We need a powered assist suit for the legs: a wearable frame that helps a person straighten both hips and both knees when they rise from a low chair or walk. It's for our rehabilitation research group, about five suits a year, used indoors. It should fit people from 1.65 to 1.90 m, weigh under 15 kg and get through an 800 mm doorway with the wearer standing straight. Each hip and knee should get 18 N·m of help, 25.2 N·m at peak, where the joint is deeply bent, at up to 180°/s. Hips must go from 15° back to 90° forward, knees from straight to 95°. At both joints the leg must stay free to turn and to spread outward by 20°.

The researchers want to change how stiff and how damped each driven joint feels, with about 1.5 N·m of damping on call, and to read its angle as soon as power is on. If someone hits the stop button, every drive must let go and the wearer must still be able to walk away. The supply cabinet exists already: 24 V DC at 3 A in all, clean air at 0.39 MPa on 6 mm tube, and 15-pole D-sub leads. Use either supply or both. Please leave the left thigh's drive open to view, because visitors always ask how these things work.

We're a small prototype workshop, with no money for moulds or dies and one fitter who builds each suit. Aim for €15,000 a suit in parts and outside work.

The designer's answer:

**What the joints ask for**

180°/s is 3.14 rad/s, so 18 N·m takes 57 W at each joint and 226 W for all four. The help is only needed in one direction, toward straight, and most of it in deep flexion. The load case for the structure is the drive's greatest torque at 0.39 MPa, 27 N·m, at the flexion stop. A shut muscle driven back to 0.42 MPa gives 28.4 N·m, which adds 5% to the loads and stresses below.

With thigh and shank each about 0.245 of body height, the joint spacing runs from 404 to 466 mm. I make both adjustable from 400 to 500 mm.

**Air pulls, a spring returns**

Geared motors would need more than the 226 W of output, and the cabinet gives 72 W. They would also have to be driven back through their gears when the power is off. Air carries the work instead, and 24 V only switches it.

An air cylinder for 1,215 N at 0.39 MPa needs 3,115 mm² of piston, at least a 63 mm bore, with sliding seals. A rubber muscle with lengthwise fibres is 26 mm thick at rest, has no sliding seal and is soft by nature. It swells a lot under air, so the cover has a window for it.

A second muscle could pull the joint back, and would set stiffness apart from angle. It also needs another pair of valves and another hand-laid tube at every joint. The cost aim settles this: a coiled steel spring does the return. Stiffness then changes with air pressure, and rest angle with it.

**One unit, used four times**

Thigh and shank carry the same drive unit in all but output arm, covers and leg fittings, so the shop makes 20 like units a year. Muscle and spring lie fore and aft of the limb's line, in the plane of the belt, and only the joint head stands outward. Stacking them outside the leg would use up the doorway.

A belt over a 28-tooth, 5 mm pulley joins the two. Its pitch radius is 22.3 mm, so the hip's 115° takes 44.7 mm of belt and the knee's 100° takes 38.9 mm. A bigger pulley gives more torque but asks for a longer muscle. The unit already measures 379 mm from cap to end plate, against a shortest limb of 400 mm. The 202 mm muscle shortens by 22% at the hip.

**Taming the muscle near full length**

A muscle at full length pulls far harder than it does after some stroke. The belt therefore hangs on a rod whose head lies in a closed socket inside the muscle, behind a die spring of 76.6 N/mm. At the flexion stop the spring is compressed by 15.9 mm, which is 1,215 N. On the pulley that makes 27.1 N·m. A light spring inside it keeps the belt taut when there is no air.

The belt is an ATL5, 16 mm wide, rated 1,500 N. The pulley turns only a third of a turn, so a shoe pinned between its flanges locks five belt teeth in their grooves, and no cord is pierced.

**From pulley to the link above**

A 12 mm shaft of 42CrMo4 takes the pulley by a key and the output arm by a 10 mm hexagon. At the hexagon, 27.1 N·m on the inscribed circle, less the M5 thread, gives about 150 MPa in shear. Two 6001 bearings carry about 610 N each.

Hips and knees also turn and tilt. A plain hinge brace would fight the wearer, so each driven joint hangs on a free swivel of ±40° and a free tilt of 23° outward and 25° inward. The 12 mm swivel journal sees 27.1 N·m in bending, 160 MPa, and is also 42CrMo4. Above it two rods 72 mm apart take the torque as push and pull, 376 N each. With the leg turned by 40°, 17.4 N·m of it bends them instead, about 200 MPa at their M4 thread. The carbon tubes have still to be calculated for that bending. The rods slide in these tubes to set the length. A turnbuckle sets it, then clamps lock the rods.

In each unit two carbon tubes and an aluminium stick hold head and end plate apart against the muscle. The stick takes about 700 N and would buckle near 4,300 N.

**Damping and angle**

A friction brake grabs, and a rotary oil damper can't be switched quickly. I use a magnetorheological brake, 53 mm across, on the shaft's outer side. Four outer discs give eight fluid gaps between radii of 16 and 20.5 mm, so 2 N·m needs a fluid yield stress of 26 kPa. It damps but holds nothing when unpowered, which is what the wearer needs. The encoder sits in the brake's hub, over a magnet on the shaft's end. It is absolute, 12 bits, since a worn suit can't be run to a home position.

**Waist**

A carbon tube, 25 mm outside and 444 mm long, crosses behind the back on two gussets and a back plate. The waist links clamp on it by lever, so they slide to the wearer's width and turn to the hip. A welded frame would need a size for each wearer.

**Made without tooling**

- Plates with bores and threads are milled, in 6061 where loads are low and in 7075 for cheeks, yokes, output arms and end plates. Inside corners get cutter radii, except in the hexagon holes, which must be broached or wire-cut.
- Flat parts are laser-cut from stock sheet, and close holes are finished afterwards.
- Shafts, knuckles and the rods that carry joint torque are steel, turned or ground where they run.
- Covers and caps are printed in PA12 with 2.5 mm walls. At three covers a suit a mould would never pay.
- The left thigh's guard is clear 2 mm polycarbonate sheet, sawn out and folded hot along two lines.
- The muscle is two cut rubber tubes with carbon fibre laid between them in latex. The fibres fold back round a cord lashing behind each terminal's collar, so the collar takes the pull and the hose band only seals.
- Belt, pulley, bearings, valves and die springs are catalogue items, and the turnbuckles are bought to length.

**Air, leads and letting go**

Each unit has a fill valve that is closed at rest and a vent valve that is open at rest, on one manifold with a pressure sensor. The stop button cuts the 24 V, the vent opens and the muscle goes slack. A relief valve at 0.42 MPa covers a wearer who drives back a shut muscle. The brake's lead crosses the joint in a slack bow. Everything else stays on the limb and leaves by one D-sub plug and one 6 mm tube.

**Building and servicing**

The fitter first makes up muscles and brakes, then the head, then glues the tubes into the head base and the brackets onto the tubes. Valves, muscle and spring follow, and the end plate closes the frame. The belt goes in next, with the pulley turned as for a fully bent joint and the return spring just free; output arm, cuffs, leads and covers, or the left thigh's guard, come after it. To change a muscle, any cap, cover or guard comes off first, then its hose, nut and grip plate, and it swings out sideways.

**Check against the brief**

- Torque: to be tested. 27.1 N·m is calculated at the flexion stop, and the 25.2 N·m peak comes only in the last 10° before it. The stops, and the belt's setting with them, therefore stand at 95° at the hip and 100° at the knee. With stops 5° further on, 90° of hip and 95° of knee wouldn't reach the peak yet. Halfway between 25.2 and 27.1 N·m they get about 26 N·m, only 3% over, so that must be measured. At full pressure a hip gives about 15 N·m at 55° and 5 N·m upright, and a straight knee gets about 4 N·m. A tall wearer must also try the low chair, since the stops leave only 5° more to bend than the brief asks.
- Speed: to be tested. The belt runs at 70 mm/s, and valve flow decides.
- Knee range: met, 0 to 100°, once the legs stand clear of each other. With the hip turned out and the shank tilted in, the foot can touch the other shank first.
- Hip range: met, −20 to 95°, with the waist links clamped at 24° on the right and 35° on the left, and the other leg out of the way. The stops follow the link, so another setting shifts both ends, and more than 5° of shift misses the brief. Either each side's link angle must suit all wearers, or the output arms need stops that can be set, and the belt must be set to match.
- Turning and spreading: met, 40° and 23°, once the legs stand clear of each other. With the feet close together the two sides can touch first.
- Wearer height: met, by the 400 to 500 mm setting, for the 404 to 466 mm needed.
- Mass: 12.8 kg, part of it estimated; to be weighed.
- Doorway: met. 2 × (166 + 42 + 101) = 618 mm as set, about 700 mm with the links at the tube's ends.
- Stiffness: to be tested. It changes with air pressure, but not apart from the rest angle. The researchers must be asked whether that serves them.
- Damping: about 2 N·m expected, to be tested.
- Angle at power-on: met, since the encoder is absolute over a full turn and no joint moves more than 115°. A hip's angle counts from its waist link, whose setting must be added.
- Supply: met for current, 0.6 A a unit, 2.4 A in all against 3 A. The air flow for four units has yet to be compared with what the cabinet gives.
- Letting go: the drives do, but the return spring still bends a straight knee, and a weak wearer could fall. A spring of 4.9 N/mm would do it with 4.3 N·m (4.9 N/mm × 38.9 mm × 22.3 mm). The knee therefore has the hip's softer spring, which leaves 2.0 N·m (2.3 N/mm × 38.9 mm × 22.3 mm) but helps the knee less to bend in walking. An upright hip is bent with 1.9 N·m (2.3 N/mm × 36.9 mm × 22.3 mm). Walking away like that is to be tested, with the wearer in a ceiling harness.
- Open drive: met for the view, but missed for the guarding of the pulley and the spring. The left thigh has no cover or cap. Where its belt clamps run into the head base they could shear a finger, so a clear polycarbonate guard stands round both strands there. It can't rise over the pulley, because the bridge swings 1.5 mm above the belt shoe. Pulley and shoe stay bare, and so does the spring below the head base. Its upper hook is drawn up to the base as the hip straightens, and could crush a finger there. Fingers must still be kept away from them all. A guard that covers the pulley and clears the bridge has still to be worked out, and so has one round the spring's upper end. The model has neither, and both hold up the suit's release.
- Cost: not costed, so the €15,000 isn't shown; parts and outside work must be priced before release. The return springs, the repeated unit, stock sheet and catalogue parts serve it.

One more weak spot is the four collars on the waist tube, two closed by levers and two by screws. Each has to hold 27 N·m by friction alone, or 28.4 N·m when a shut muscle is driven back to 0.42 MPa (1,275 N × 22.3 mm), and the higher figure has to be proved on both kinds, for the levers by hand tightening.

design.py (build123d, millimetres) builds the pieces and their assembly, and ends with product, the parts list, where each made piece names the folder of its shop programs. Part 1 of 4:

FILE: design.py
"""A lower-limb assist suit: four muscle-and-spring drive units on a waist frame."""

import math

from build123d import *


# ---------------------------------------------------------------- pose and links
# A unit's own frame: origin on its axis in the plane of the belt, x outward, z up. The left leg's frames are turned half round about z.
TUBE_AT = (0, -130, 1066)  # middle of the cross tube
LINK_X = 166  # plane of each waist link
LINK = 256  # cross tube to the hip's tilt pin
THIGH, SHANK = 416, 426  # axis to axis, as set
LEG_MIN, LEG_TRAVEL = 400, 100  # of thigh and shank alike, for wearers of 1.63 to 1.96 m; the two frames then still clear each other behind the bent knee
LINK_IN, LINK_TRAVEL = 15, 30
# link angle, hip (swivel, tilt, swing), knee (swivel, tilt, swing), ankle; inward and forward are positive
POSE = {"right": (24, (-34, -8, 6), (0, 18, 0), -12), "left": (35, (9, 6, -28), (-9, 12, -34), 26)}
FLEXION_RANGE = {"hip": (-20, 95), "knee": (0, 100)}  # stop to stop, from upright: 5 degrees past the deepest bend asked for, which so gets the peak torque
# The same for each unit, from the link above; at a hip that is the waist link as set.
TRAVEL = {f"{side} {axis}": [end - link * (axis == "hip") for end in ends] for side, (link, *_) in POSE.items() for axis, ends in FLEXION_RANGE.items()}
MUSCLE_SIDE = {"right hip": -1, "right knee": 1, "left hip": 1, "left knee": -1}  # along the unit's y: a hip's muscle lies behind, a knee's in front
ANKLE_RANGE = 30
SWIVEL, TILT_OUT, TILT_IN = 40, 23, 25
OUT_OF_THE_WAY = {"right hip": {"right hip swivel": 34, "right knee tilt": -18, "left hip tilt": -15}, "right hip tilt": {"right hip swivel": 34, "left hip tilt": -25}, "left hip swivel": {"right hip": 50},
                  "left hip tilt": {"right hip": 50, "left hip swivel": -9}, "left knee tilt": {"left knee swivel": 9},
                  "right knee": {"right hip swivel": 34, "right knee tilt": -18, "left hip tilt": -15}}

# ---------------------------------------------------------------- threads and fits
PITCH = {2: 0.4, 3: 0.5, 4: 0.7, 5: 0.8, 6: 1, 8: 1.25}
CORE = {2: 1.6, 3: 2.5, 4: 3.3, 5: 4.2, 6: 5, 8: 6.8}
CLEAR = {2: 2.4, 3: 3.4, 4: 4.5, 5: 5.5, 6: 6.6, 8: 8.5}
DEPTH = {2: 5, 3: 8, 4: 10, 5: 12, 6: 12}  # of a blind thread
SHORT_THREAD, CAP_THREAD = 5, 9  # in the muscle's port; for the cap's screws
SINK = {2: 4.48, 3: 6.72, 4: 8.96, 5: 11.2}  # countersinks for ISO 10642
G18, G18_PITCH, G18_CORE = 9.73, 0.907, 8.8  # G1/8 port, ISO 228
LEAD_IN = 0.5
PRESS, SLIP = 0.02, 0.01  # a dowel's hole and a keyway are so much under, and a seat that is put together by hand so much over

# ---------------------------------------------------------------- waist
TUBE_D, TUBE_BORE, TUBE_L, PLUG_T = 25, 20, 444, 4
TUBE_SEAT, COLLAR_BORE = 25.2, 25.04
END_SCREW_AT, END_SCREW_ANGLES, END_SCREW_HOLE, END_SCREW_PILOT = 7, (60, 180, 300), 3.2, 2.3  # they hold the plugs, and keep the links on the tube
PLATE_Y, PLATE_W, PLATE_TOP, PLATE_LOW, PLATE_T = 40, 142, 76, -66, 3.04
GUSSET_T, GUSSET_R, GUSSET_FOOT, GUSSET_SCREWS = 8, 24, 7, (-50, 5, 60)
GUSSET_X = PLATE_W / 2 - GUSSET_T
BELT_SCREWS = [(0, 66), (0, -56)]
WASHER_W, WASHER_T = 16, 1.52
BACKING_W, BACKING_L, BACKING_T, SLEEVE_D, SLEEVE_L = 60, 140, 4.76, 8, 5  # the screws clamp on sleeves that pass through the belt
COLLAR_R, COLLAR_T, COLLAR_SLIT, COLLAR_PINCH, COLLAR_SEAT, COLLAR_EAR, COLLAR_STEP = 22, 11, 2.2, 21.5, 13, 27, 16
SUNK_PINCH, SUNK_SEAT, SUNK_POCKET = 17.3, 6, 9  # a gusset's collar is round, with its screw sunk in
COLLAR_BOLT_R, COLLAR_BOLT_ANGLES = 18, (290, 360)  # both in the threaded jaw, which leaves 200 degrees of the other free to close
COLLAR_TURN, LEVER_TURN, LEVER_STUD = -5, -55, 25  # where the slit points; negative is forward of the top
LEVER_DROOP = {"right": 55, "left": 25}
WAIST_T, WAIST_R, WAIST_RUNS = 5, 74, (90, 50, 90, 8)
WAIST_BACK, WAIST_SIDE = (-86, 76), (-72, 4)  # lower and upper edge
BUCKLE_HALF, BUCKLE_WAY, BUCKLE_BAR, BUCKLE_BAR_R, BUCKLE_BITE = 37, 19.5, 24, 2, 0.1  # in front, with a ladder lock at each end
WEB_T, WEB_W, WEB_Z, WEB_RUNS = 1.5, 38, -34, ((80,), (90, PLATE_W / 2 - BUCKLE_BAR))
WEB_DIVE, WEB_GAP, WEB_TAIL = 55, 0.2, 130  # each strap goes round the buckle's bar, dives under its end bar and ends in a tail to pull on
LUMBAR_T, LUMBAR_W, LUMBAR_H = 10, 136, 150
LINK_T, LINK_R, LINK_HALF, LINK_LOW, LINK_SHOULDER, LINK_SEAT = 14, 24, 44, -44, -25, 16
LINK_TUBE_L, LINK_SLIT_W, LINK_SLIT_L, ROD_WAY = 60, 1.5, 20, 8.2  # the slit, and the rod's way through the plate
FERRULE_D, FERRULE_L, FERRULE_BORE, FERRULE_LIP, FERRULE_WAY = 13, 10, 10.03, 1, 9
# Its screw locks the rod in the tube, so that the two rods take the hip's torque as push and pull. The ears have closed by 0.9 when the rod is gripped, and by 1.3 on the slackest tube
FERRULE_PINCH, FERRULE_EAR, FERRULE_SLIT = 7.2, 10.5, 2.5

# ---------------------------------------------------------------- slide, yoke and passive joints
STRUT_D, STRUT_BORE, STRUT_X, STRUT_Y = 10, 8, -38, 36
STRUT_SEAT = 10.1  # bond line for epoxy
ROD_D, ROD_SEAT, ROD_L, ANKLE_ROD_L = 7.8, 7.83, 210, 260  # ground, to run in the carbon tube's bore as it comes
YOKE_W, YOKE_T, YOKE_H, YOKE_HUMP, YOKE_LOW, ROD_FLOOR = 20, 14, 39, 28, 18, 4  # YOKE_LOW: its underside over the tilt pin
YOKE_RECESS, RECESS_FLARE = 6, 60  # the knuckle's head swings in it, and its heel ends the swivel on the flat walls
BUSH_WALL, BUSH_FLANGE, FLANGED_BUSH_L, SWIVEL_BUSH_L, TILT_BUSH_L = 1, 20, 9, 10, 6  # PTFE-lined bushes to ISO 3547
JOURNAL_D, JOURNAL_L, JOURNAL_PLAY, JOURNAL_BORE_L = 12, 25, 0.03, 30.5
# The leg hangs on the flat floor of a window in the yoke, by a thrust washer, a steel shim and an E-clip to DIN 6799 on the journal
YOKE_WINDOW, YOKE_WINDOW_R, SWIVEL_WASHER, SWIVEL_END_PLAY = 23, 2.4, (12.2, 18, 1), 0.1
CLIP_ROOT, CLIP_D, CLIP_T, CLIP_SLOT = 9, 18.5, 1.1, 1.15
KNUCKLE_W, KNUCKLE_BACK, KNUCKLE_TAIL, KNUCKLE_STOP, KNUCKLE_FLAT, KNUCKLE_HEAD = 16, -9, -11, 10.9, 12.5, (-15, 8)
KNUCKLE_TOP = YOKE_LOW + YOKE_RECESS - BUSH_WALL
TILT_X, TILT_Z, TILT_PIN = -42, 24, 6
ARM_X, ARM_T, ARM_R, ARM_HALF, ARM_TOP, LUG_H, LUG_L, LUG_GAP = -22, 9, 29, 14, 31, 18, 14, 16.1
# A turnbuckle's sleeve swivels on the rod above it, and is threaded on the stud below. Both are upset inside it, so that it can't run off
ADJUSTER_D, ADJUSTER_NECK, ADJUSTER_HEAD, ADJUSTER_COLLAR, ADJUSTER_FOOT, ADJUSTER_STUD, ADJUSTER_NUT, ADJUSTER_PLAY = 9, 10, 3, 3, 7, 8, 3, 0.05
HEX_AF, HEX_PLAY = 10, 0.08  # the play comes off the shaft, and the end screw clamps the output arm on it
ANKLE_W, ANKLE_PIVOT, ANKLE_PIN_Y, ANKLE_PIN = 14, 7, 13, 4  # inside the shoe
# The plain length of a stud, under the sleeve at its shortest. The shank has no knuckle at its foot, and a longer stud instead.
STUD_FOOT = {"Link": ADJUSTER_FOOT, "Leg": ADJUSTER_FOOT, "Shank": ADJUSTER_FOOT + ANKLE_PIVOT + TILT_Z + YOKE_LOW}
# The stirrup is a spring strip, which follows 15 degrees of the heel's roll at 500 MPa. It is cranked, so that the pivot stands off the ankle bone.
STIRRUP_T, STIRRUP_R, STIRRUP_DROP, STIRRUP_REACH, STIRRUP_HEAD, STIRRUP_W, STIRRUP_TOE = 0.91, 4, 60, 70, 19, 38, 10  # inside the shoe
CRANK, CRANK_AT, CRANK_ANGLE = 12, 23, 45
# Toward the foot, a flat cap with a foam pad covers the pivot, the stop pins and their slots. Its screw goes in from the outside
PIVOT_D, PIVOT_SEAT, PIVOT_THREAD, PIVOT_STACK, THRUST_T = 8, 8, 7.5, 3, 1
PIVOT_CAP_D, PIVOT_CAP_T, PIVOT_CAP_EDGE, ANKLE_PAD_D, ANKLE_PAD_T = 36, 2, 0.5, 38, 4

# ---------------------------------------------------------------- head, shaft and pulley
BEARING_ID, BEARING_OD, BEARING_W, SHAFT_D = 12, 28, 8, 12.005  # 6001-2RS on k5 and in H7, so that the cheeks slide on by hand
CHEEK_X, CHEEK_T, CHEEK_R, CHEEK_HALF, CHEEK_BORE, CHEEK_SCREW, CHEEK_SINK = 11, 10, 24, 13, 25, 7.5, 2
CHEEK_PIN, CHEEK_PIN_DEPTH, CHEEK_PLAY = 3, 6, 0.2  # a dowel places each cheek, and its slot in the head base only leads it there
HUB_BOLT_R, HUB_BOLT_ANGLES, HUB_HEAD_D, HUB_HEAD_H = 18.5, (60, 120, 240, 300), 6, 3.5
# A pin in the inner cheek runs in a blind groove in the output arm's disc, where no finger reaches. At each end it meets a pad first, and a degree later the metal
STOP_PIN, STOP_PIN_L, STOP_R, STOP_GROOVE, STOP_DEPTH, STOP_GIVE, STOP_PAD_D, STOP_PAD_SEAT = 8, 16, 22, 8.2, 6, 1, 4, 3.9
BASE_TOP, BASE_T, BASE_OUT, BASE_BAR, FRAME_HALF, STRUT_DEPTH = -60, 14, 35, 16, 48.3, 10
BASE_LOW = BASE_TOP - BASE_T
FORK_R, FORK_WALL, FORK_REACH, FORK_LEAD_IN = 14.25, 4, 29, 1  # the forks keep the clamps in line
CHEEK_LOW = BASE_TOP - CHEEK_SINK
STICK_D, STICK_X, STICK_SEAT, STICK_SINK = 9.525, 28, 9.6, 2
SHAFT_END, SHAFT_COLLAR, SHAFT_COLLAR_L, HEX_L = -30.4, 16, 2, 9
KEY_W, KEY_L, KEY_DEPTH, KEY_ROOF = 4, 20, 2.5, 7.8  # DIN 6885 B, through the pulley and both its flanges
KEYWAY_W, KEYWAY_L = KEY_W - PRESS, KEY_L + KEY_W  # P9
MAGNET_D, MAGNET_L, MAGNET_SEAT = 6, 3, 6.1
HOLDER_D, HOLDER_L, HOLDER_SPIGOT = 9, 6.5, 5  # aluminium, to keep the magnet clear of the shaft's steel
SPACER_D, SPACER_BORE, END_WASHER_D, END_WASHER_T, END_WASHER_EDGE = 16, 12.1, 18, 4, 1
TEETH, BELT_PITCH, BELT_W, BELT_BACK, TOOTH_H, TOOTH_TIP, TOOTH_ROOT = 28, 5, 16, 1.5, 1.2, 2.5, 3.4  # AT5 profile
PULLEY_R = TEETH * BELT_PITCH / (2 * math.pi)  # pitch radius
LAND_R = PULLEY_R - 0.6
PULLEY_FACE, FLANGE_T, FLANGE_R = 17, 1.52, 24
PULLEY_HALF = PULLEY_FACE / 2 + FLANGE_T
BRIDGE_W, BRIDGE_T, BRIDGE_SCREW, POST_T, POST_LOW = 20, 4, 5, 6, 15
BRIDGE_HOLE = 3.8  # wide, so that the post finds its place on the brake's core before the screws are tightened
# The pulley turns a third of a turn. A shoe, pinned between the flanges' ears, shuts five of the belt's teeth in their grooves as a clamp plate does, and no cord is pierced.
# Those bear 1070 N without friction, and at the flexion stop, where the pull is greatest, nine more in mesh bear 500 N
TOOTH_ANGLE, BELT_SQUEEZE = 360 / TEETH, 0.15
SHOE_R, SHOE_OUT, SHOE_HALF, SHOE_W = LAND_R + BELT_BACK - BELT_SQUEEZE, 29.5, 30, 16.8
SHOE_PIN, SHOE_PIN_R, SHOE_PIN_ANGLE = 3, 26.3, 20
FLANGE_PIN_HOLE = 3.1  # both pins go in at any spacing that the jig leaves; the shoe lifts by 0.05, and still squeezes the belt
SHOE_AT = {name: flexed - 4.5 * TOOTH_ANGLE for name, (_, flexed) in TRAVEL.items()}  # from the output arm toward the muscle
TIE_W, TIE_T, TIE_HEAD, BRIDGE_TIES, LEAD_TIE_Z, HARNESS_TIE_Z = 2.5, 1, (5, 3.6, 4.7), (-9, 9), -84, -193
WIRE_D, HARNESS_D = 2, 4

# ---------------------------------------------------------------- magnetorheological brake, 53 x 28, and the encoder in its hub
HUB_X = CHEEK_X + CHEEK_T
HUB_D, HUB_L, SPIGOT_L, SPIGOT_PLAY, POCKET_D, POCKET_L, LEAD_Z, LEAD_D, LEAD_SLEEVE_L = 46, 23, 1.5, 0.03, 22, 12.5, 9, 4, 12
BRAKE_D, BRAKE_L, DRUM_BAND_D, DRUM_BAND = 53, 28, 53.6, (33, 41)
BRAKE_END = HUB_L + BRAKE_L
CASING_L = BRAKE_END - 0.5
BRAKE_FLOOR, ROOM_D, BRAKE_BORE, SEAL_BORE, SEAL_FLOOR, SEAL_MOUTH = 20.5, 42, 45, 48, 34.5, 41
LOBE_R, LOBE_AT, LOBES = 2.5, 21.3, 3
DISCS, DISC_T, DISC_SPACER, DISC_GAP, DISC_PLAY, POLE_T = 4, 0.91, 1.9, 0.5, 0.2, 3.04  # outer discs; there is one inner disc less
CORE_D, CORE_FLANGE, CORE_POST, CORE_JOURNAL, CORE_HEX, CORE_HEX_PLAY, CORE_LEAD, CORE_LEAD_WAY = 41, 3, 14, 12, 8, 0.04, 3, 2.5
COIL_D, COIL_L, INNER_SPACER_D, OUTER_DISC_BORE, STACK_SCREW_R = 22, 10, 31.2, 32, 13.4
STACK_LOW = BRAKE_FLOOR + DISC_GAP + CORE_FLANGE
LEDGE_Z, STACK_PITCH = STACK_LOW + DISC_GAP, DISC_T + DISC_SPACER
SKIRT_Z, POLE_Z = LEDGE_Z + DISCS * STACK_PITCH - DISC_SPACER, STACK_LOW + DISCS * STACK_PITCH - DISC_T  # where lid and pole plate clamp the two stacks
LID_Z = POLE_Z + POLE_T + DISC_GAP
LID_THREAD, LID_PITCH, LID_RELIEF, LID_PLAY, LID_HOLE_R, LID_PIN = 50, 1, (42, 2), 0.06, 16.5, 3  # M50 x 1
SEAL_ID, SEAL_CORD, SEAL_ROOT, SEAL_W, SEAL_Z = 44, 2, 44.7, 2.65, 39  # the lid's O-ring, which stands still in its bore
LIP_SEAL_D, LIP_SEAL_W, LIP_SEAL_Z, LIP_SEAL_PRESS, LID_THROAT = 16, 3, 39.5, 0.1, 12.6
CORE_BEARING, CORE_BEARING_Z, CIRCLIP_ROOT, CIRCLIP_SLOT = (10, 19, 5), 43.5, 9.6, 1.1  # 6800-2RS and a circlip to DIN 471, both on the seal's dry side
ENCODER_D, ENCODER_T, ENCODER_EAR, ENCODER_BOLT = 21, 5, 2, 7.5
POST_X = HUB_X + BRAKE_END

# ---------------------------------------------------------------- muscle, spring and end plate
CLAMP_LOW, CLAMP_W, CLAMP_TEETH, CLAMP_T, CLAMP_TIP, CLAMP_GROOVE, CLAMP_SCREW = -50, 24.5, 7, 6, 1.5, 3.5, 9.7  # CLAMP_LOW: the muscle's clamp at the flexion stop
GRIP_W, GRIP_T, CLAMP_BEVEL = 27, 3.04, 4.5  # the bevel clears cheeks and flanges at the stops
CLAMP_L, CLAMP_GROOVE_H = CLAMP_TEETH * BELT_PITCH, TOOTH_H + 0.1
BELT_L, STRANDS = 44 * BELT_PITCH, ("belt", "belt return")
MUSCLE_D, MUSCLE_BORE, MUSCLE_L, RING_PITCH, RINGS = 26, 22, 202, 60, 4
LINER_D, FIBRE_T = 24.6, 0.2  # the fibres lie between the tube and its skin; the rubber is thin, so that pull is left at full stroke
# At each end the fibres go over the terminal's collar, round a lashing of aramid cord in the groove behind it, and back under the band. The collar takes the pull, and the band only seals
TERMINAL_D, ANCHOR_COLLAR, ANCHOR_EDGE, ANCHOR_W, ANCHOR_ROOT, LASHING, FOLD_L = LINER_D, 2, 0.5, 3, 21, (1.2, 2.4), 10
PLUG_D, PLUG_L, BEAD_D, BEAD_Z = 22.4, 14, 23, (10, 11.5)
TONGUE_D, FLAT_RUN_OUT, SPIGOT_D, SPIGOT_THREAD = 27.5, 0.3, 14, 11
# The muscle pulls the belt by a rod, whose head lies in a closed socket of the upper terminal. Two springs act on that head.
# A light one draws the rod in, so that the belt stays straight and taut when the joint is moved without air.
# A die spring takes the pull: near its full length the muscle would pull three times too hard, and the spring lets it shorten until it pulls 1215 N at most
GLAND_TOP, GLAND_L, GLAND_FLANGE, GLAND_FLOOR, GLAND_THREAD, GLAND_PITCH, GLAND_THREAD_L, GLAND_PIN, GLAND_PIN_R = -97, 19, 2, 2.5, 20, 1, 10, 2, 9
PULL_ROD_D, PULL_ROD_L, PULL_ROD_THREAD, PULL_ROD_HEAD, PULL_ROD_PLAY = 6, 130, 9.5, (10, 4.5), 0.5  # its head is so far off the die spring's seat at the flexion stop
DIE_SPRING, DIE_PRELOAD, DIE_TRAVEL, DIE_STROKE = (9, 18, 80), 3, 13, 40  # JIS B 5012, 76.6 N/mm; at full pressure it gives DIE_TRAVEL at the stop, and nothing after DIE_STROKE of belt
DIE_SEAT = (8.6, 18.2, 2.5)
TAKE_UP_D, TAKE_UP_WIRE, TAKE_UP_COILS, TAKE_UP_FREE = 8.2, 0.8, 52, 150  # 5 to 16 N
SOCKET_D, SOCKET_BORE, SOCKET_END, TAIL_D, TAIL_BORE, TAIL_FLOOR, TAIL_CENTRE, TAIL_ROOM = 20.5, 18.5, -155, 15.5, 13, 3.5, 3, (17.5, 10)  # SOCKET_END: from the gland's top
TOP_FLANGE = GLAND_FLANGE + ANCHOR_W + ANCHOR_COLLAR
DIE_L = DIE_SPRING[2] - DIE_PRELOAD
DIE_SEAT_Z = -GLAND_L - DIE_L - DIE_SEAT[2]
CLAMP_SPIGOT = CLAMP_LOW - PULL_ROD_L + PULL_ROD_PLAY - GLAND_TOP - DIE_SEAT_Z
MUSCLE_TOP = GLAND_TOP - TOP_FLANGE
MUSCLE_LOW = MUSCLE_TOP - MUSCLE_L
RING_FIRST = (MUSCLE_L - (RINGS - 1) * RING_PITCH) / 2
RING_ID, RING_OD, RING_W, RING_EDGE, BAND_Z, BAND_W, BAND_BORE = 25.8, 28.2, 2.5, 0.4, 4.5, 9, 25.6
PORT_BLOCK, PORT_Z, PORT_FLAT, PORT_TURN, AIRWAY_D, ANCHOR_STUD = 17, -11.2, 10.5, 15, 6, 18
WORKING_BAR, MUSCLE_PULL = 3.9, 1215
# Net of the spring, on the pulley's pitch radius: rated at 0.30 MPa and peak at 0.39 MPa, both in the last 10 degrees of flexion. At 0.39 MPa a hip gives 15 N m at 55 degrees, 9 at 25 and 5 upright, and a straight knee gets 4.
RATED, PEAK, SPEED = 18, 25.2, 180
END_TOP, END_T, END_NOTCH = MUSCLE_LOW - PORT_BLOCK, 8, (-27, 38)
END_LOW = END_TOP - END_T
# Each support tube ends in a boss of the end plate. Under it a slit clamp locks the rod, so that the two rods take the knee's torque as push and pull
END_BOSS, END_SEAT, ROD_CLAMP_BORE, ROD_CLAMP_SLIT, ROD_CLAMP_SCREW = 20, 8, 7.87, 2, 43
CROSS_SLIT_Z, CROSS_SLIT_W, CROSS_SLIT_Y = 8.4, 1.6, 30.5
SPRING_D, SPRING_FREE = 20, 190  # its hooks lie in its xz plane
SPRING_WINDING = (2.8, 53)  # wire and coils: 2.3 N/mm, which bends a straight knee with only 2 N m when the air is off
EYE_D, EYE_T, EYE_L, EYE_NECK, EYE_HOLE, EYE_AT, HOOK_STUD, STUD_RELIEF = 12.5, 5, 15, 3, 4.5, 9.5, 28, 2
TAB_FOOT, TAB_EYE, TAB_END, TAB_W = 3, 12, 17.5, 12  # the spring clamp's eye
# At the flexion stop the spring is at its free length.
SPRING_CLAMP_LOW = TEETH * BELT_PITCH / 2 - BELT_L - CLAMP_LOW
SPRING_LOW = SPRING_CLAMP_LOW - TAB_EYE - SPRING_FREE
FLEXION = {f"{side} {name}": angle for side, (_, hip, knee, _) in POSE.items() for name, angle in (("hip", hip[2]), ("knee", -knee[2]))}  # from the link above
AXIS = {name: name.split()[1] for name in FLEXION}
STROKE = {name: round(math.radians(TRAVEL[name][1] - angle) * PULLEY_R, 1) for name, angle in FLEXION.items()}

# ---------------------------------------------------------------- brackets, valves and board
KIT_Z, BRACKET_Z, BRACKET_T, BRACKET_W, BRACKET_HOLE = -178, 62, 12, 14, 10
BRACKET_ARM, BRACKET_ARM_END, CUFF_SCREW, BOARD_SCREW = (26, 33), -14, 13.5, 8.5
MANIFOLD_X, MANIFOLD_T, MANIFOLD_HALF = (-30, -2), 14, 76
SIDE_LINE, LAND_LINE, GALLERY_LINE, VALVE_PORT, VALVE_SCREW = -25, -18.7, -10, 3, 6.5
MANIFOLD_Y = BRACKET_ARM[1]
VALVE_T, VALVE_W, VALVE_X = 11, 20, (-30, 16)
RELIEF_D, RELIEF_L, RELIEF_THREAD = 9, 14, 3.5
BOARD_L, BOARD_W, BOARD_T, BOARD_Y, BOARD_GAP = 134, 27, 1.6, 12, 3
BOARD_X = STRUT_X + BRACKET_W / 2 + BOARD_GAP
BOARD_HOLES = [(s * BRACKET_Z, BOARD_SCREW - BOARD_Y) for s in (-1, 1)]
SOCKETS = {"valve A": (-50, 7), "brake": (-38, 7), "encoder": (-50, -7), "harness": (44, -7), "valve B": (50, 7), "sensor": (37, 7)}  # on the board

# ---------------------------------------------------------------- cuffs and covers
CUFF_R = {"thigh": 82, "shank": 58}
CUFF_FLAT, CUFF_H, CUFF_FRONT, CUFF_BACK, SHELL_T = 36, 142, 40, 110, 3
HOOP_T, HOOP_W, HOOP_FRONT, HOOP_BACK, RIVET_AT, RIVET_D, RIVET_HOLE = 1.9, 18, 20, 80, 73, 3, 3.1
PAD_T, PAD_H, STRAP_W = 4, 136, 50
STRAP_RUNS, HOOK_RUNS = ((105,), (80,)), ((5,), (166,))  # the strap is loop tape; a hook strap from the shell's front edge laps it by 120 to 150
WALL, COVER_OUT, COVER_IN, COVER_HALF, COVER_FACE, COVER_KNEE = 2.5, 37.5, -44, 51, 22, 16
MUSCLE_FACE, MUSCLE_KNEE = 28, 20  # on the muscle's side the bevel clears the swollen tube
COVER_PEAK, COVER_TOP, COVER_LOW = -49, -61, -331
GUARD_TOP, GUARD_IN, GUARD_R, GUARD_GAP = -8, -32, 8, 0.3  # on the muscle's side the wall rises round the cap, and guards the belt
HUMPS, HUMP_L, HUMP_Y, HUMP_SLOPE, HUMP_OUT, HUMP_BLEND = (-124, -254), 74, 65, 7, 27, 4
WINDOW_W, WINDOW_Z = 32, (-308, -86)
CAP_R, CAP_EDGE, CAP_TAPER, CAP_SCREW, FOOT_W, FOOT_T, FOOT_LOW, FOOT_PAD = 48, 7, 1, 8, 36, 6, -74, 24
HIP_CAP, KNEE_CAP = (14, 101, 79), (COVER_OUT, 90, 82)  # rim, crown and seam, along the axis
SEAM_W, SEAM_DEPTH = 0.8, 0.5
# The bare unit's guard: inner faces at BELT_GUARD_Y, past the clamps' screws; it ends under the brake, and over the stretched spring
BELT_GUARD_T, BELT_GUARD_R, BELT_GUARD_Y, BELT_GUARD_IN, BELT_GUARD_Z = 2, 6, 30.5, -14, (-64, -28)
COVER_SCREWS_Z = (BASE_TOP - BASE_T / 2, END_LOW + END_BOSS - END_SEAT / 2)

LOW = (Align.CENTER, Align.CENTER, Align.MIN)
HIGH = (Align.CENTER, Align.CENTER, Align.MAX)
X, Y, Z = Vector(1, 0, 0), Vector(0, 1, 0), Vector(0, 0, 1)


# ================================================================ features that many pieces share
def polar(r, angle):
    return r * math.cos(math.radians(angle)), r * math.sin(math.radians(angle))


def mouths(points, out):
    """Hole mouths at the points, on a face that looks along out."""
    return Locations(*[Plane(Vector(*p), z_dir=out) for p in points])


def at_height(points, z):
    return [(x, y, z) for x, y in points]


def drill_depth(d, depth):
    """Full-diameter depth of the core hole under a blind thread."""
    return depth + 3 * PITCH[d]


def drilled(d, depth, point=False):
    Cylinder(d / 2, depth, align=HIGH, mode=Mode.SUBTRACT)
    if point:
        with Locations((0, 0, -depth)):
            Cone(0, d / 2, 0.3 * d, align=HIGH, mode=Mode.SUBTRACT)


def tapped(d, depth=None):
    depth = depth or DEPTH[d]
    drilled(d, depth)
    drilled(CORE[d], drill_depth(d, depth), point=True)


def coned(d, across):
    Cone(d / 2, across / 2, (across - d) / 2, align=HIGH, mode=Mode.SUBTRACT)


def seat(d, depth):
    drilled(d, depth)
    coned(d, d + 2 * LEAD_IN)


def sunk(d, depth):
    drilled(CLEAR[d], depth)
    coned(CLEAR[d], SINK[d])


def half_section(points):
    """The face, through (radius, z) points, that a turned piece is revolved from."""
    with BuildSketch(Plane.XZ) as face:
        Polygon(*points, align=None)
    return face.sketch


def turned_groove(root, z, width):
    with Locations((0, 0, z)):
        Cylinder(root, width, align=LOW, mode=Mode.SUBTRACT)
        Cylinder(root / 2, width, align=LOW)


def corners(sketch, keep):
    return [v for v in sketch.vertices() if keep(v.X, v.Y)]


def strip(flat, radius, t, before, after):
    """Section of a curved strip whose outer face lies on the x axis for the length flat. From each end it runs on through arcs and straights in turn; radius is the inner one."""
    with BuildSketch() as section:
        Rectangle(flat, t, align=(Align.CENTER, Align.MIN))
        for side, runs in ((1, after), (-1, before)):
            centre, angle = Vector(side * flat / 2, radius + t), -90
            for k, run in enumerate(runs):
                with BuildLine():
                    if k % 2:
                        way = Vector(*polar(run, angle + side * 90))
                        inner, outer = (centre + polar(r, angle) for r in (radius, radius + t))
                        Polyline(inner, outer, outer + way, inner + way, close=True)
                        centre += way
                    else:
                        arcs = [ThreePointArc(*[centre + polar(r, angle + side * run * f) for f in (0, 0.5, 1)]) for r in (radius, radius + t)]
                        Line(arcs[0] @ 0, arcs[1] @ 0)
                        Line(arcs[0] @ 1, arcs[1] @ 1)
                        angle += side * run
                make_face()
    return section.sketch


# ================================================================ waist
COLLAR_BOLTS = [polar(COLLAR_BOLT_R, a) for a in COLLAR_BOLT_ANGLES]
GUSSET_BOLTS = [polar(COLLAR_BOLT_R, a + COLLAR_TURN) for a in COLLAR_BOLT_ANGLES]
LINK_BOLTS = [polar(COLLAR_BOLT_R, a + LEVER_TURN) for a in COLLAR_BOLT_ANGLES]  # they lie evenly about the link, so one plate serves both sides
PLATE_SCREWS = [(s * (GUSSET_X + GUSSET_T / 2), z) for s in (-1, 1) for z in GUSSET_SCREWS]


def back_plate_outline():
    with BuildSketch() as outline:
        with Locations((0, (PLATE_TOP + PLATE_LOW) / 2)):
            RectangleRounded(PLATE_W, PLATE_TOP - PLATE_LOW, 2)
    return outline.sketch


def make_back_plate():
    with BuildPart() as plate:
        extrude(back_plate_outline(), PLATE_T)
        with mouths(PLATE_SCREWS, -Z):
            sunk(3, PLATE_T)
        with mouths(BELT_SCREWS, -Z):
            drilled(CLEAR[4], PLATE_T)
    return plate.part


def make_belt_washer():
    with BuildPart() as washer:
        with BuildSketch():
            RectangleRounded(WASHER_W, WASHER_W, 1)
            Circle(CLEAR[4] / 2, mode=Mode.SUBTRACT)
        extrude(amount=WASHER_T)
    return washer.part


def gusset_outline():
    with BuildSketch() as outline:
        Polygon((PLATE_Y, PLATE_LOW), (PLATE_Y, PLATE_TOP), (PLATE_Y - GUSSET_FOOT, PLATE_TOP), polar(GUSSET_R, 140), polar(GUSSET_R, 225), (PLATE_Y - GUSSET_FOOT, PLATE_LOW), align=None)
        Circle(GUSSET_R)
    return outline.sketch


GUSSET_TAPS = [(PLATE_Y, z, GUSSET_T / 2) for z in GUSSET_SCREWS]


def make_gusset():
    with BuildPart() as gusset:
        extrude(gusset_outline(), GUSSET_T)
        with mouths([(0, 0, GUSSET_T)], Z):
            seat(TUBE_SEAT, GUSSET_T)
        with mouths(at_height(GUSSET_BOLTS, GUSSET_T), Z):
            drilled(CLEAR[4], GUSSET_T)
        with mouths(GUSSET_TAPS, X):
            tapped(3)
    return gusset.part


def collar_outline():
    with BuildSketch() as outline:
        Circle(COLLAR_R)
        Rectangle(2 * COLLAR_SEAT, COLLAR_EAR, align=(Align.CENTER, Align.MIN))
        with Locations((-COLLAR_SEAT, COLLAR_STEP)):
            Rectangle(COLLAR_R, COLLAR_R, align=(Align.MAX, Align.MIN), mode=Mode.SUBTRACT)
        fillet(corners(outline, lambda x, y: x > 0 and COLLAR_STEP < y), 1.7)
        with Locations((-COLLAR_SEAT - 1.2, COLLAR_STEP + 1.2)):
            Circle(1.7, mode=Mode.SUBTRACT)  # relief under the screw's head
    return outline.sketch


def split_collar(outline, d, pinch, seat_at):
    """What both collars share: bore, slit, two threads for their plate, and the pinch screw's hole."""
    extrude(outline, COLLAR_T)
    with mouths([(0, 0, COLLAR_T)], Z):
        seat(COLLAR_BORE, COLLAR_T)
    Box(COLLAR_SLIT, COLLAR_EAR, COLLAR_T, align=(Align.CENTER, Align.MIN, Align.MIN), mode=Mode.SUBTRACT)
    with mouths(at_height(COLLAR_BOLTS, COLLAR_T), Z):
        drilled(4, COLLAR_T)
    with mouths([(-seat_at, pinch, COLLAR_T / 2)], -X):
        drilled(CLEAR[d], seat_at)
        drilled(d, 2 * COLLAR_R)


def make_lever_collar():
    with BuildPart() as collar:
        split_collar(collar_outline(), 6, COLLAR_PINCH, COLLAR_SEAT)
    return collar.part


def round_collar_outline():
    with BuildSketch() as outline:
        Circle(COLLAR_R)
    return outline.sketch


def make_gusset_collar():
    with BuildPart() as collar:
        split_collar(round_collar_outline(), 5, SUNK_PINCH, SUNK_SEAT)
        with mouths([(-COLLAR_R, SUNK_PINCH, COLLAR_T / 2)], -X):
            drilled(SUNK_POCKET, COLLAR_R - SUNK_SEAT)
    return collar.part


def waist_edges(share):
    """Lower and upper edge of the belt at that share of a rear corner: it narrows from the back to the side."""
    ease = 1 - (1 - share) ** 2
    return [back + (side - back) * ease for back, side in zip(WAIST_BACK, WAIST_SIDE)]


def make_waist_belt():
    with BuildPart() as belt:
        extrude(Plane.XY.offset(WAIST_SIDE[0]) * strip(PLATE_W, WAIST_R, WAIST_T, WAIST_RUNS, WAIST_RUNS), WAIST_SIDE[1] - WAIST_SIDE[0], dir=Z)
        Box(3 * PLATE_W, WAIST_R + WAIST_T, 3 * PLATE_W, align=(Align.CENTER, Align.MIN, Align.CENTER), mode=Mode.SUBTRACT)
        with Locations((0, 0, WAIST_BACK[0])):
            Box(PLATE_W, WAIST_T, WAIST_BACK[1] - WAIST_BACK[0], align=(Align.CENTER, Align.MIN, Align.MIN))
        for side in (1, -1):
            for k in range(13):
                low, high = waist_edges(k / 12)
                with BuildSketch(Plane((side * PLATE_W / 2, WAIST_R + WAIST_T, 0), x_dir=polar(1, side * 7.5 * k - 90), z_dir=polar(1, side * 7.5 * k - 180))):
                    with Locations((WAIST_R, low)):
                        Rectangle(WAIST_T, high - low, align=Align.MIN)
            loft()
        with mouths([(x, 0, z) for x, z in BELT_SCREWS], -Y):
            drilled(SLEEVE_D + 0.5, WAIST_T)
    return belt.part


def backing_outline():
    with BuildSketch() as outline:
        with Locations((0, (BELT_SCREWS[0][1] + BELT_SCREWS[1][1]) / 2)):
            RectangleRounded(BACKING_W, BACKING_L, 8)
    return outline.sketch


def make_backing_plate():
    with BuildPart() as plate:
        extrude(backing_outline(), BACKING_T)
        with mouths(BELT_SCREWS, -Z):
            drilled(4, BACKING_T)
    return plate.part


def lumbar_outline():
    with BuildSketch() as outline:
        RectangleRounded(LUMBAR_W, LUMBAR_H, 20)
    return outline.sketch


def make_lumbar_pad():
    with BuildPart() as pad:
        extrude(lumbar_outline(), LUMBAR_T)
    return pad.part


WEB_STRIP = (WAIST_RUNS[1], WAIST_R + WAIST_T, WEB_T, *WEB_RUNS)


WEB_BEND = BUCKLE_BAR_R + WEB_T / 2
WEB_SLOPE = (2 * WEB_BEND * polar(1, WEB_DIVE)[0] - WEB_T - WEB_GAP) / polar(1, WEB_DIVE)[1]
END_BAR = BUCKLE_BAR + 2 * WEB_BEND * polar(1, WEB_DIVE)[1] + WEB_SLOPE * polar(1, WEB_DIVE)[0]
TAIL_RUN, TAIL_R = PLATE_W / 2 - END_BAR, WAIST_R + WAIST_T + 1.5 * WEB_T + WEB_GAP
# From the buckle's bar on: a bend's radius and angle, and the straight after it.
WEB_RETURN = [(WEB_BEND, -180 - WEB_DIVE, WEB_SLOPE), (WEB_BEND, WEB_DIVE, TAIL_RUN), (TAIL_R, -round(math.degrees((WEB_TAIL - TAIL_RUN) / TAIL_R)), 0)]


def make_waist_strap():
    flat, radius, t, _, (_, run) = WEB_STRIP
    with BuildPart() as strap:
        with BuildSketch():
            add(strip(*WEB_STRIP))
            with BuildLine():
                last = PolarLine((flat / 2 + radius + t / 2, radius + t), run, 90)
                for bend, angle, straight in WEB_RETURN:
                    last = JernArc(last @ 1, last % 1, bend, angle)
                    if straight:
                        last = PolarLine(last @ 1, straight, direction=last % 1)
            trace(line_width=t)
        extrude(amount=WEB_W / 2, both=True)
    return strap.part


def link_plate_outline():
    with BuildSketch() as outline:
        Polygon((-LINK_HALF, LINK_LOW), (LINK_HALF, LINK_LOW), (LINK_HALF, LINK_SHOULDER), polar(LINK_R, 32), polar(LINK_R, 148), (-LINK_HALF, LINK_SHOULDER), align=None)
        fillet(corners(outline, lambda x, y: y < 0), 2)
        Circle(LINK_R)
    return outline.sketch


LINK_SEATS = [(s * STRUT_Y, LINK_LOW, LINK_T / 2) for s in (-1, 1)]


def make_link_plate():
    with BuildPart() as plate:
        extrude(link_plate_outline(), LINK_T)
        with mouths([(0, 0, LINK_T)], Z):
            seat(TUBE_SEAT, LINK_T)
        with mouths(at_height(LINK_BOLTS, LINK_T), Z):
            sunk(4, LINK_T)
        with mouths(LINK_SEATS, -Y):
            seat(STRUT_SEAT, LINK_SEAT)
            drilled(ROD_WAY, -LINK_LOW)
        with mouths([(0, LINK_LOW, LINK_T / 2)], -Y):
            tapped(6)
    return plate.part


def ferrule_outline():
    with BuildSketch() as outline:
        Circle(FERRULE_D / 2)
        Rectangle(FERRULE_D, FERRULE_EAR, align=(Align.CENTER, Align.MIN))
        fillet(corners(outline, lambda x, y: y > FERRULE_PINCH), 0.5)
    return outline.sketch


FERRULE_SCREW = (-FERRULE_D / 2, FERRULE_PINCH, FERRULE_L / 2)


def make_ferrule():
    with BuildPart() as ferrule:
        extrude(ferrule_outline(), FERRULE_L)
        with mouths([(0, 0, FERRULE_L)], Z):
            seat(FERRULE_BORE, FERRULE_L - FERRULE_LIP)
            drilled(FERRULE_WAY, FERRULE_L)
        Box(FERRULE_SLIT, FERRULE_EAR, FERRULE_L, align=(Align.CENTER, Align.MIN, Align.MIN), mode=Mode.SUBTRACT)
        with mouths([FERRULE_SCREW], -X):
            drilled(CLEAR[3], FERRULE_D / 2)
            drilled(3, FERRULE_D)
    return ferrule.part


# ================================================================ slides and passive joints
ROD_SEATS = [(0, s * STRUT_Y) for s in (-1, 1)]


def rod(length):
    with BuildPart() as piece:
        Cylinder(ROD_D / 2, length, align=LOW)
        chamfer(piece.edges().filter_by(GeomType.CIRCLE), LEAD_IN)
        with mouths([(0, 0, 0)], -Z):
            tapped(4)
    return piece.part


def make_slide_rod():
    return rod(ROD_L)


def make_ankle_rod():
    """In aluminium: it carries no joint torque, and hangs farthest from the hip."""
    return rod(ANKLE_ROD_L)


def bar_outline(width):
    with BuildSketch() as outline:
        SlotCenterToCenter(2 * STRUT_Y, width, rotation=90)
    return outline.sketch


def hump_outline(width):
    with BuildSketch() as outline:
        RectangleRounded(width, YOKE_HUMP, 3)
    return outline.sketch


def slide_bar(width):
    """What yoke and ankle bar share: seats for the two rods, and a hump for the length adjuster."""
    extrude(bar_outline(width), YOKE_T)
    extrude(hump_outline(width), YOKE_H)
    with mouths(at_height(ROD_SEATS, YOKE_T), Z):
        seat(ROD_SEAT, YOKE_T - ROD_FLOOR)
    with mouths(ROD_SEATS, -Z):
        sunk(4, ROD_FLOOR)


BUSH_SEAT, BUSH_DEPTH = JOURNAL_D + 2 * BUSH_WALL, FLANGED_BUSH_L - BUSH_WALL + SWIVEL_BUSH_L
YOKE_SILL = YOKE_RECESS + BUSH_DEPTH


def recess_outline():
    """All that the knuckle's head sweeps from stop to stop. Outward it flares, to clear the bridge and its lead at full tilt."""
    waist_, (out, aside) = KNUCKLE_W / 2 / math.cos(math.radians(SWIVEL)), polar(2 * YOKE_W, RECESS_FLARE)
    with BuildSketch() as outline:
        for angle in (-SWIVEL, 0, SWIVEL):
            Rectangle(3 * YOKE_W, KNUCKLE_W, rotation=angle)
        Polygon((0, -waist_), (out, -waist_ - aside), (out, waist_ + aside), (0, waist_), align=None)
        Rectangle(YOKE_W + 2, 2 * STRUT_Y, mode=Mode.INTERSECT)
    return outline.sketch


def yoke_window():
    with BuildSketch(Plane.YZ) as outline:
        with Locations((0, (YOKE_SILL + JOURNAL_BORE_L) / 2)):
            RectangleRounded(YOKE_WINDOW, JOURNAL_BORE_L - YOKE_SILL, YOKE_WINDOW_R)
    return outline.sketch


def make_yoke():
    with BuildPart() as yoke:
        slide_bar(YOKE_W)
        extrude(recess_outline(), YOKE_RECESS, dir=Z, mode=Mode.SUBTRACT)
        with mouths([(0, 0, YOKE_RECESS)], -Z):
            seat(BUSH_SEAT, BUSH_DEPTH)
            drilled(6, YOKE_H)
        extrude(yoke_window(), YOKE_W, both=True, mode=Mode.SUBTRACT)
    return yoke.part


ANKLE_PINS = [(-ANKLE_W / 2, s * ANKLE_PIN_Y, ANKLE_PIVOT) for s in (-1, 1)]
ANKLE_SEAT, ANKLE_SCREW = ((s * ANKLE_W / 2, 0, ANKLE_PIVOT) for s in (-1, 1))


def make_ankle_bar():
    with BuildPart() as bar:
        slide_bar(ANKLE_W)
        with mouths([(0, 0, YOKE_H)], Z):
            tapped(6)
        with mouths([ANKLE_SEAT], -X):
            seat(PIVOT_D + SLIP, PIVOT_SEAT)
        with mouths([ANKLE_SCREW], X):
            sunk(4, ANKLE_W)
        with mouths(ANKLE_PINS, -X):
            drilled(ANKLE_PIN - PRESS, ANKLE_W)
    return bar.part


def stirrup_openings():
    """The pivot hole, and two arcs whose ends stop the ankle."""
    with BuildSketch() as openings:
        Circle(PIVOT_D / 2 + 0.1)
        for side in (0, 180):
            SlotArc(Edge.make_three_point_arc(*[polar(ANKLE_PIN_Y, side + a) for a in (1 - ANKLE_RANGE, 0, ANKLE_RANGE - 1)]), ANKLE_PIN + 0.5)
    return openings.sketch


STIRRUP_BEND, CRANK_RUN = STIRRUP_R + STIRRUP_T / 2, CRANK / math.tan(math.radians(CRANK_ANGLE))
STIRRUP_SOLE = STIRRUP_T / 2 - STIRRUP_DROP

# The middle of the strip, as (y, z): the upright hangs along -y, and the sole points along +z.
STIRRUP_LINE = [(0, STIRRUP_T / 2), (-CRANK_AT, STIRRUP_T / 2), (-CRANK_AT - CRANK_RUN, CRANK + STIRRUP_T / 2), (STIRRUP_SOLE, CRANK + STIRRUP_T / 2), (STIRRUP_SOLE, CRANK + STIRRUP_REACH)]


def make_stirrup():
    with BuildPart() as stirrup:
        with BuildSketch(Plane.YZ):
            with BuildLine():
                FilletPolyline(*STIRRUP_LINE, radius=STIRRUP_BEND)
            trace(line_width=STIRRUP_T)
        extrude(amount=STIRRUP_W / 2, both=True)
        fillet(stirrup.edges().filter_by(Axis.Y).group_by(Axis.Z)[-1], STIRRUP_TOE)
        Cylinder(STIRRUP_HEAD, STIRRUP_T, align=LOW)
        extrude(stirrup_openings(), STIRRUP_T, dir=Z, mode=Mode.SUBTRACT)
    return stirrup.part


PIVOT_END, PIVOT_R = -PIVOT_STACK - PIVOT_SEAT, PIVOT_D / 2 - SLIP
PIVOT_CAP = [(PIVOT_R - LEAD_IN, PIVOT_END), (PIVOT_R, PIVOT_END + LEAD_IN), (PIVOT_R, 0), (PIVOT_CAP_D / 2, 0), (PIVOT_CAP_D / 2, PIVOT_CAP_T - PIVOT_CAP_EDGE), (PIVOT_CAP_D / 2 - PIVOT_CAP_EDGE, PIVOT_CAP_T)]
PIVOT_CAP_HOLES = [(y, 0, PIVOT_CAP_T) for _, y, _ in ANKLE_PINS]


def make_pivot_cap():
    """Its spigot is the ankle's pivot. The stop pins end inside it, and keep it from turning."""
    with BuildPart() as cap_:
        revolve(half_section([(0, PIVOT_END), *PIVOT_CAP, (0, PIVOT_CAP_T)]), Axis.Z)
        with mouths([(0, 0, PIVOT_END)], -Z):
            tapped(4, PIVOT_THREAD)
        with mouths(PIVOT_CAP_HOLES, Z):
            drilled(ANKLE_PIN + 0.2, PIVOT_CAP_T)
    return cap_.part


def make_ankle_pad():
    with BuildPart() as pad:
        Cylinder(ANKLE_PAD_D / 2, ANKLE_PAD_T, align=LOW)
    return pad.part


def knuckle_outline():
    """Seen along the tilt pin. The two slanted flats meet the output arm at the ends of the tilt, and the head stands in the yoke's recess."""
    out, inward, (heel, nose) = Vector(*polar(KNUCKLE_STOP, TILT_OUT)), polar(KNUCKLE_STOP, -TILT_IN), KNUCKLE_HEAD
    throat = out + polar(KNUCKLE_FLAT, 90 + TILT_OUT)
    tail = (inward[0] + (KNUCKLE_TAIL - inward[1]) * math.tan(math.radians(TILT_IN)), KNUCKLE_TAIL)
    with BuildSketch() as outline:
        Polygon((KNUCKLE_BACK, KNUCKLE_TAIL), tail, inward, out, throat, (nose, YOKE_LOW + 1), (nose, KNUCKLE_TOP), (heel, KNUCKLE_TOP), (heel, YOKE_LOW - 1), align=None)
        fillet(corners(outline, lambda x, y: x < 0 and y < 0), 8)
        fillet(corners(outline, lambda x, y: x > 0 and out.Y + 1 < y < YOKE_LOW), 3.3)
    return outline.sketch


JOURNAL_R, JOURNAL_TIP, CLIP_Z = (JOURNAL_D - JOURNAL_PLAY) / 2, KNUCKLE_TOP + JOURNAL_L, YOKE_LOW + YOKE_SILL + 2 * SWIVEL_WASHER[2] + SWIVEL_END_PLAY
JOURNAL = [(JOURNAL_R - LEAD_IN, JOURNAL_TIP), (JOURNAL_R, JOURNAL_TIP - LEAD_IN), (JOURNAL_R, KNUCKLE_TOP + LEAD_IN), (JOURNAL_R + LEAD_IN, KNUCKLE_TOP)]


def make_knuckle():
    with BuildPart() as knuckle:
        extrude(Plane.XZ * knuckle_outline(), KNUCKLE_W / 2, both=True)
        revolve(half_section([(0, JOURNAL_TIP), *JOURNAL, (0, KNUCKLE_TOP)]), Axis.Z)
        turned_groove(CLIP_ROOT, CLIP_Z, CLIP_SLOT)
        with mouths([(0, -KNUCKLE_W / 2, 0)], -Y):
            seat(TILT_PIN - PRESS, KNUCKLE_W)
    return knuckle.part


def arm_outline():
    with BuildSketch() as outline:
        Circle(ARM_R)
        Rectangle(2 * ARM_HALF, ARM_TOP, align=(Align.CENTER, Align.MIN))
        fillet(corners(outline, lambda x, y: 1 < y < ARM_R), 6.5)
    return outline.sketch


def lug_outlines():
    with BuildSketch() as outline:
        with Locations(*[(s * (ARM_HALF + LUG_GAP / 2) / 2, ARM_TOP - LUG_L / 2) for s in (-1, 1)]):
            Rectangle(ARM_HALF - LUG_GAP / 2, LUG_L)
    return outline.sketch


ARM_TAPS = [(s * BRIDGE_SCREW, ARM_TOP, ARM_T / 2) for s in (-1, 1)]
ARM_PIN = (ARM_HALF, TILT_Z, ARM_X - TILT_X)


def stop_ends(name, beyond):
    """Places on the stop pin's circle in the arm, so many degrees beyond full extension and full flexion."""
    return [polar(STOP_R, MUSCLE_SIDE[name] * (end + side * beyond) - 90) for side, end in zip((-1, 1), TRAVEL[name])]


def stop_groove(name):
    first, last = stop_ends(name, STOP_GIVE)
    with BuildSketch() as groove:
        SlotArc(Edge.make_three_point_arc(first, polar(STOP_R, MUSCLE_SIDE[name] * sum(TRAVEL[name]) / 2 - 90), last), STOP_GROOVE)
    return groove.sketch


def stop_pads(name):
    return stop_ends(name, 2 * math.degrees(math.asin((STOP_PIN + STOP_PAD_D) / (4 * STOP_R))))


def arm_hexagon(name):
    """Turned so that the shaft's key points to the belt's shoe."""
    return [polar(HEX_AF / math.sqrt(3), MUSCLE_SIDE[name] * SHOE_AT[name] + 60 * k) for k in range(6)]


def output_arm(name):
    """The four differ only in where groove and hexagon lie. The grooved face, z = 0, looks at the cheek."""
    with BuildPart() as arm:
        extrude(arm_outline(), ARM_T)
        extrude(lug_outlines(), ARM_T + LUG_H)
        with BuildSketch():
            Polygon(*arm_hexagon(name), align=None)
        extrude(amount=ARM_T, mode=Mode.SUBTRACT)
        extrude(stop_groove(name), STOP_DEPTH, dir=Z, mode=Mode.SUBTRACT)
        with mouths(stop_pads(name), -Z):
            drilled(STOP_PAD_SEAT, STOP_DEPTH)
        with mouths([ARM_PIN], X):
            drilled(TILT_PIN + 2 * BUSH_WALL, 2 * ARM_HALF)
        with mouths(ARM_TAPS, Y):
            tapped(3)
    return arm.part


def make_right_hip_output_arm():
    return output_arm("right hip")


def make_right_knee_output_arm():
    return output_arm("right knee")


def make_left_hip_output_arm():
    return output_arm("left hip")


def make_left_knee_output_arm():
    return output_arm("left knee")


# ================================================================ head
SHAFT_SEAT = CHEEK_X + BEARING_W
SHAFT_TIP = SHAFT_SEAT + SHAFT_COLLAR_L
SHAFT = [(0, SHAFT_END), (SHAFT_D / 2 - LEAD_IN, SHAFT_END), (SHAFT_D / 2, SHAFT_END + LEAD_IN), (SHAFT_D / 2, SHAFT_SEAT), (SHAFT_COLLAR / 2, SHAFT_SEAT), (SHAFT_COLLAR / 2, SHAFT_TIP), (0, SHAFT_TIP)]


def shaft_hexagon():
    with BuildSketch() as outline:
        RegularPolygon((HEX_AF - HEX_PLAY) / 2, 6, major_radius=False)
    return outline.sketch


def key_outline():
    with BuildSketch() as outline:
        SlotOverall(KEYWAY_L, KEYWAY_W, rotation=90)
    return outline.sketch


KEY_PLANE = Plane((0, BEARING_ID / 2 - KEY_DEPTH, 0), x_dir=-X, z_dir=Y)


def make_shaft():
    with BuildPart() as shaft:
        revolve(half_section(SHAFT), Axis.Z)
        with BuildSketch(Plane.XY.offset(SHAFT_END)):
            Circle(BEARING_ID)
            add(shaft_hexagon(), mode=Mode.SUBTRACT)
        extrude(amount=HEX_L, mode=Mode.SUBTRACT)
        extrude(KEY_PLANE * key_outline(), KEY_W, mode=Mode.SUBTRACT)
        with mouths([(0, 0, SHAFT_END)], -Z):
            tapped(5)
        with mouths([(0, 0, SHAFT_TIP)], Z):
            drilled(MAGNET_SEAT, HOLDER_SPIGOT + 0.5)
    return shaft.part


HOLDER = [(MAGNET_D / 2 - LEAD_IN, -HOLDER_SPIGOT), (MAGNET_D / 2, LEAD_IN - HOLDER_SPIGOT), (MAGNET_D / 2, 0), (HOLDER_D / 2, 0), (HOLDER_D / 2, HOLDER_L)]


def make_magnet_holder():
    with BuildPart() as holder:
        revolve(half_section([(0, -HOLDER_SPIGOT), *HOLDER, (0, HOLDER_L)]), Axis.Z)
        with mouths([(0, 0, HOLDER_L)], Z):
            drilled(MAGNET_SEAT, MAGNET_L)
    return holder.part


PULLEY_SPACER, ARM_SPACER = CHEEK_X - PULLEY_HALF, -ARM_X - SHAFT_SEAT


def spacer(length):
    with BuildPart() as ring:
        Cylinder(SPACER_D / 2, length, align=LOW)
        Hole(SPACER_BORE / 2)
    return ring.part


def make_pulley_spacer():
    return spacer(PULLEY_SPACER)


def make_arm_spacer():
    return spacer(ARM_SPACER)


def make_end_washer():
    with BuildPart() as washer:
        Cylinder(END_WASHER_D / 2, END_WASHER_T, align=LOW)
        chamfer(washer.edges().group_by(Axis.Z)[-1], END_WASHER_EDGE)
        with mouths([(0, 0, END_WASHER_T)], Z):
            sunk(5, END_WASHER_T)
    return washer.part


def cheek_outline():
    with BuildSketch() as outline:
        Circle(CHEEK_R)
        Rectangle(2 * CHEEK_HALF, -CHEEK_LOW, align=(Align.CENTER, Align.MAX))
        fillet(corners(outline, lambda x, y: abs(math.hypot(x, y) - CHEEK_R) < 0.01 and y not in (0, CHEEK_R)), 5)
    return outline.sketch


HUB_BOLTS = [polar(HUB_BOLT_R, a) for a in HUB_BOLT_ANGLES]
CHEEK_TAPS = [(s * CHEEK_SCREW, CHEEK_LOW, CHEEK_T / 2) for s in (-1, 1)]
CHEEK_DOWEL, STOP_AT = (0, CHEEK_LOW, CHEEK_T / 2), (0, -STOP_R)


def make_cheek():
    with BuildPart() as cheek:
        extrude(cheek_outline(), CHEEK_T)
        with mouths([(0, 0, 0)], -Z):
            seat(BEARING_OD + SLIP, BEARING_W)
            drilled(CHEEK_BORE, CHEEK_T)
        with mouths(HUB_BOLTS, -Z):
            drilled(CLEAR[3], CHEEK_T)
            drilled(HUB_HEAD_D, HUB_HEAD_H)
        with mouths([STOP_AT], -Z):
            drilled(STOP_PIN - PRESS, CHEEK_T)
        with mouths(CHEEK_TAPS, -Y):
            tapped(4)
        with mouths([CHEEK_DOWEL], -Y):
            drilled(CHEEK_PIN, CHEEK_PIN_DEPTH, point=True)
    return cheek.part


SHOE_PINS = [polar(SHOE_PIN_R, s * SHOE_PIN_ANGLE) for s in (-1, 1)]


def shoe_sector():
    """Shoe and ears lie about +x, and so does the flange's keyway."""
    with BuildSketch() as sector:
        Circle(SHOE_OUT)
        Polygon((0, 0), *[polar(2 * SHOE_OUT, s * SHOE_HALF) for s in (-1, 1)], align=None, mode=Mode.INTERSECT)
        fillet(corners(sector, lambda x, y: abs(y) > 1), 2)
    return sector.sketch


def shoe_outline():
    with BuildSketch() as outline:
        add(shoe_sector())
        Circle(SHOE_R, mode=Mode.SUBTRACT)
        fillet(corners(outline, lambda x, y: abs(y) > 1 and abs(math.hypot(x, y) - SHOE_R) < 0.01), 1)
    return outline.sketch


def make_belt_shoe():
    with BuildPart() as shoe:
        extrude(shoe_outline(), SHOE_W / 2, both=True)
        with mouths(at_height(SHOE_PINS, SHOE_W / 2), Z):
            drilled(SHOE_PIN - PRESS, SHOE_W)
    return shoe.part


def flange_outline():
    with BuildSketch() as outline:
        Circle(FLANGE_R)
        add(shoe_sector())
        fillet(corners(outline, lambda x, y: x > 0 and abs(y) > 1 and abs(math.hypot(x, y) - FLANGE_R) < 0.01), 2)
    return outline.sketch


FLANGE_BORE, FLANGE_KEYWAY = BEARING_ID + 3 * SLIP, KEY_W + 3 * SLIP


def make_pulley_flange():
    with BuildPart() as flange:
        extrude(flange_outline(), FLANGE_T)
        Hole(FLANGE_BORE / 2)
        Box(KEY_ROOF, FLANGE_KEYWAY, FLANGE_T, align=(Align.MIN, Align.CENTER, Align.MIN), mode=Mode.SUBTRACT)
        with mouths(SHOE_PINS, -Z):
            drilled(FLANGE_PIN_HOLE, FLANGE_T)
    return flange.part


STRUTS = [(STRUT_X, s * STRUT_Y) for s in (-1, 1)]
ANCHORS = [(0, s * PULLEY_R) for s in (-1, 1)]
BASE_SCREWS = [(a * (CHEEK_X + CHEEK_T / 2), b * CHEEK_SCREW) for a in (-1, 1) for b in (-1, 1)]
BASE_DOWELS = [(a * (CHEEK_X + CHEEK_T / 2), 0) for a in (-1, 1)]
CAP_TAPS = [(BASE_OUT, s * CAP_SCREW, BASE_T / 2) for s in (-1, 1)]
CHEEK_SLOT = CHEEK_T + CHEEK_PLAY


def base_outline():
    with BuildSketch() as outline:
        with Locations(*ANCHORS):
            Circle(FORK_R + FORK_WALL)
        Rectangle(2 * BASE_OUT, 2 * FORK_REACH, mode=Mode.INTERSECT)
        with Locations((STRUT_X, 0)):
            Rectangle(BASE_BAR, 2 * FRAME_HALF)
            Rectangle(BASE_OUT - STRUT_X, 2 * CHEEK_HALF, align=(Align.MIN, Align.CENTER))
        fillet(corners(outline, lambda x, y: x < BASE_OUT - 1 and abs(abs(y) - CHEEK_HALF) < 0.1), 4)
        fillet(corners(outline, lambda x, y: x > BASE_OUT - 1 or abs(y) > STRUT_Y), 2)
        with Locations(*ANCHORS):
            Circle(FORK_R, mode=Mode.SUBTRACT)
        fillet(corners(outline, lambda x, y: abs(abs(y) - FORK_REACH) < 0.1), 1)
    return outline.sketch


def cover_taps(z):
    """The cover's screws go into both ends of the inner bar, and their holes run through to the tube seats."""
    for side in (-1, 1):
        with mouths([(STRUT_X, side * FRAME_HALF, z)], side * Y):
            drilled(3, FRAME_HALF - STRUT_Y)
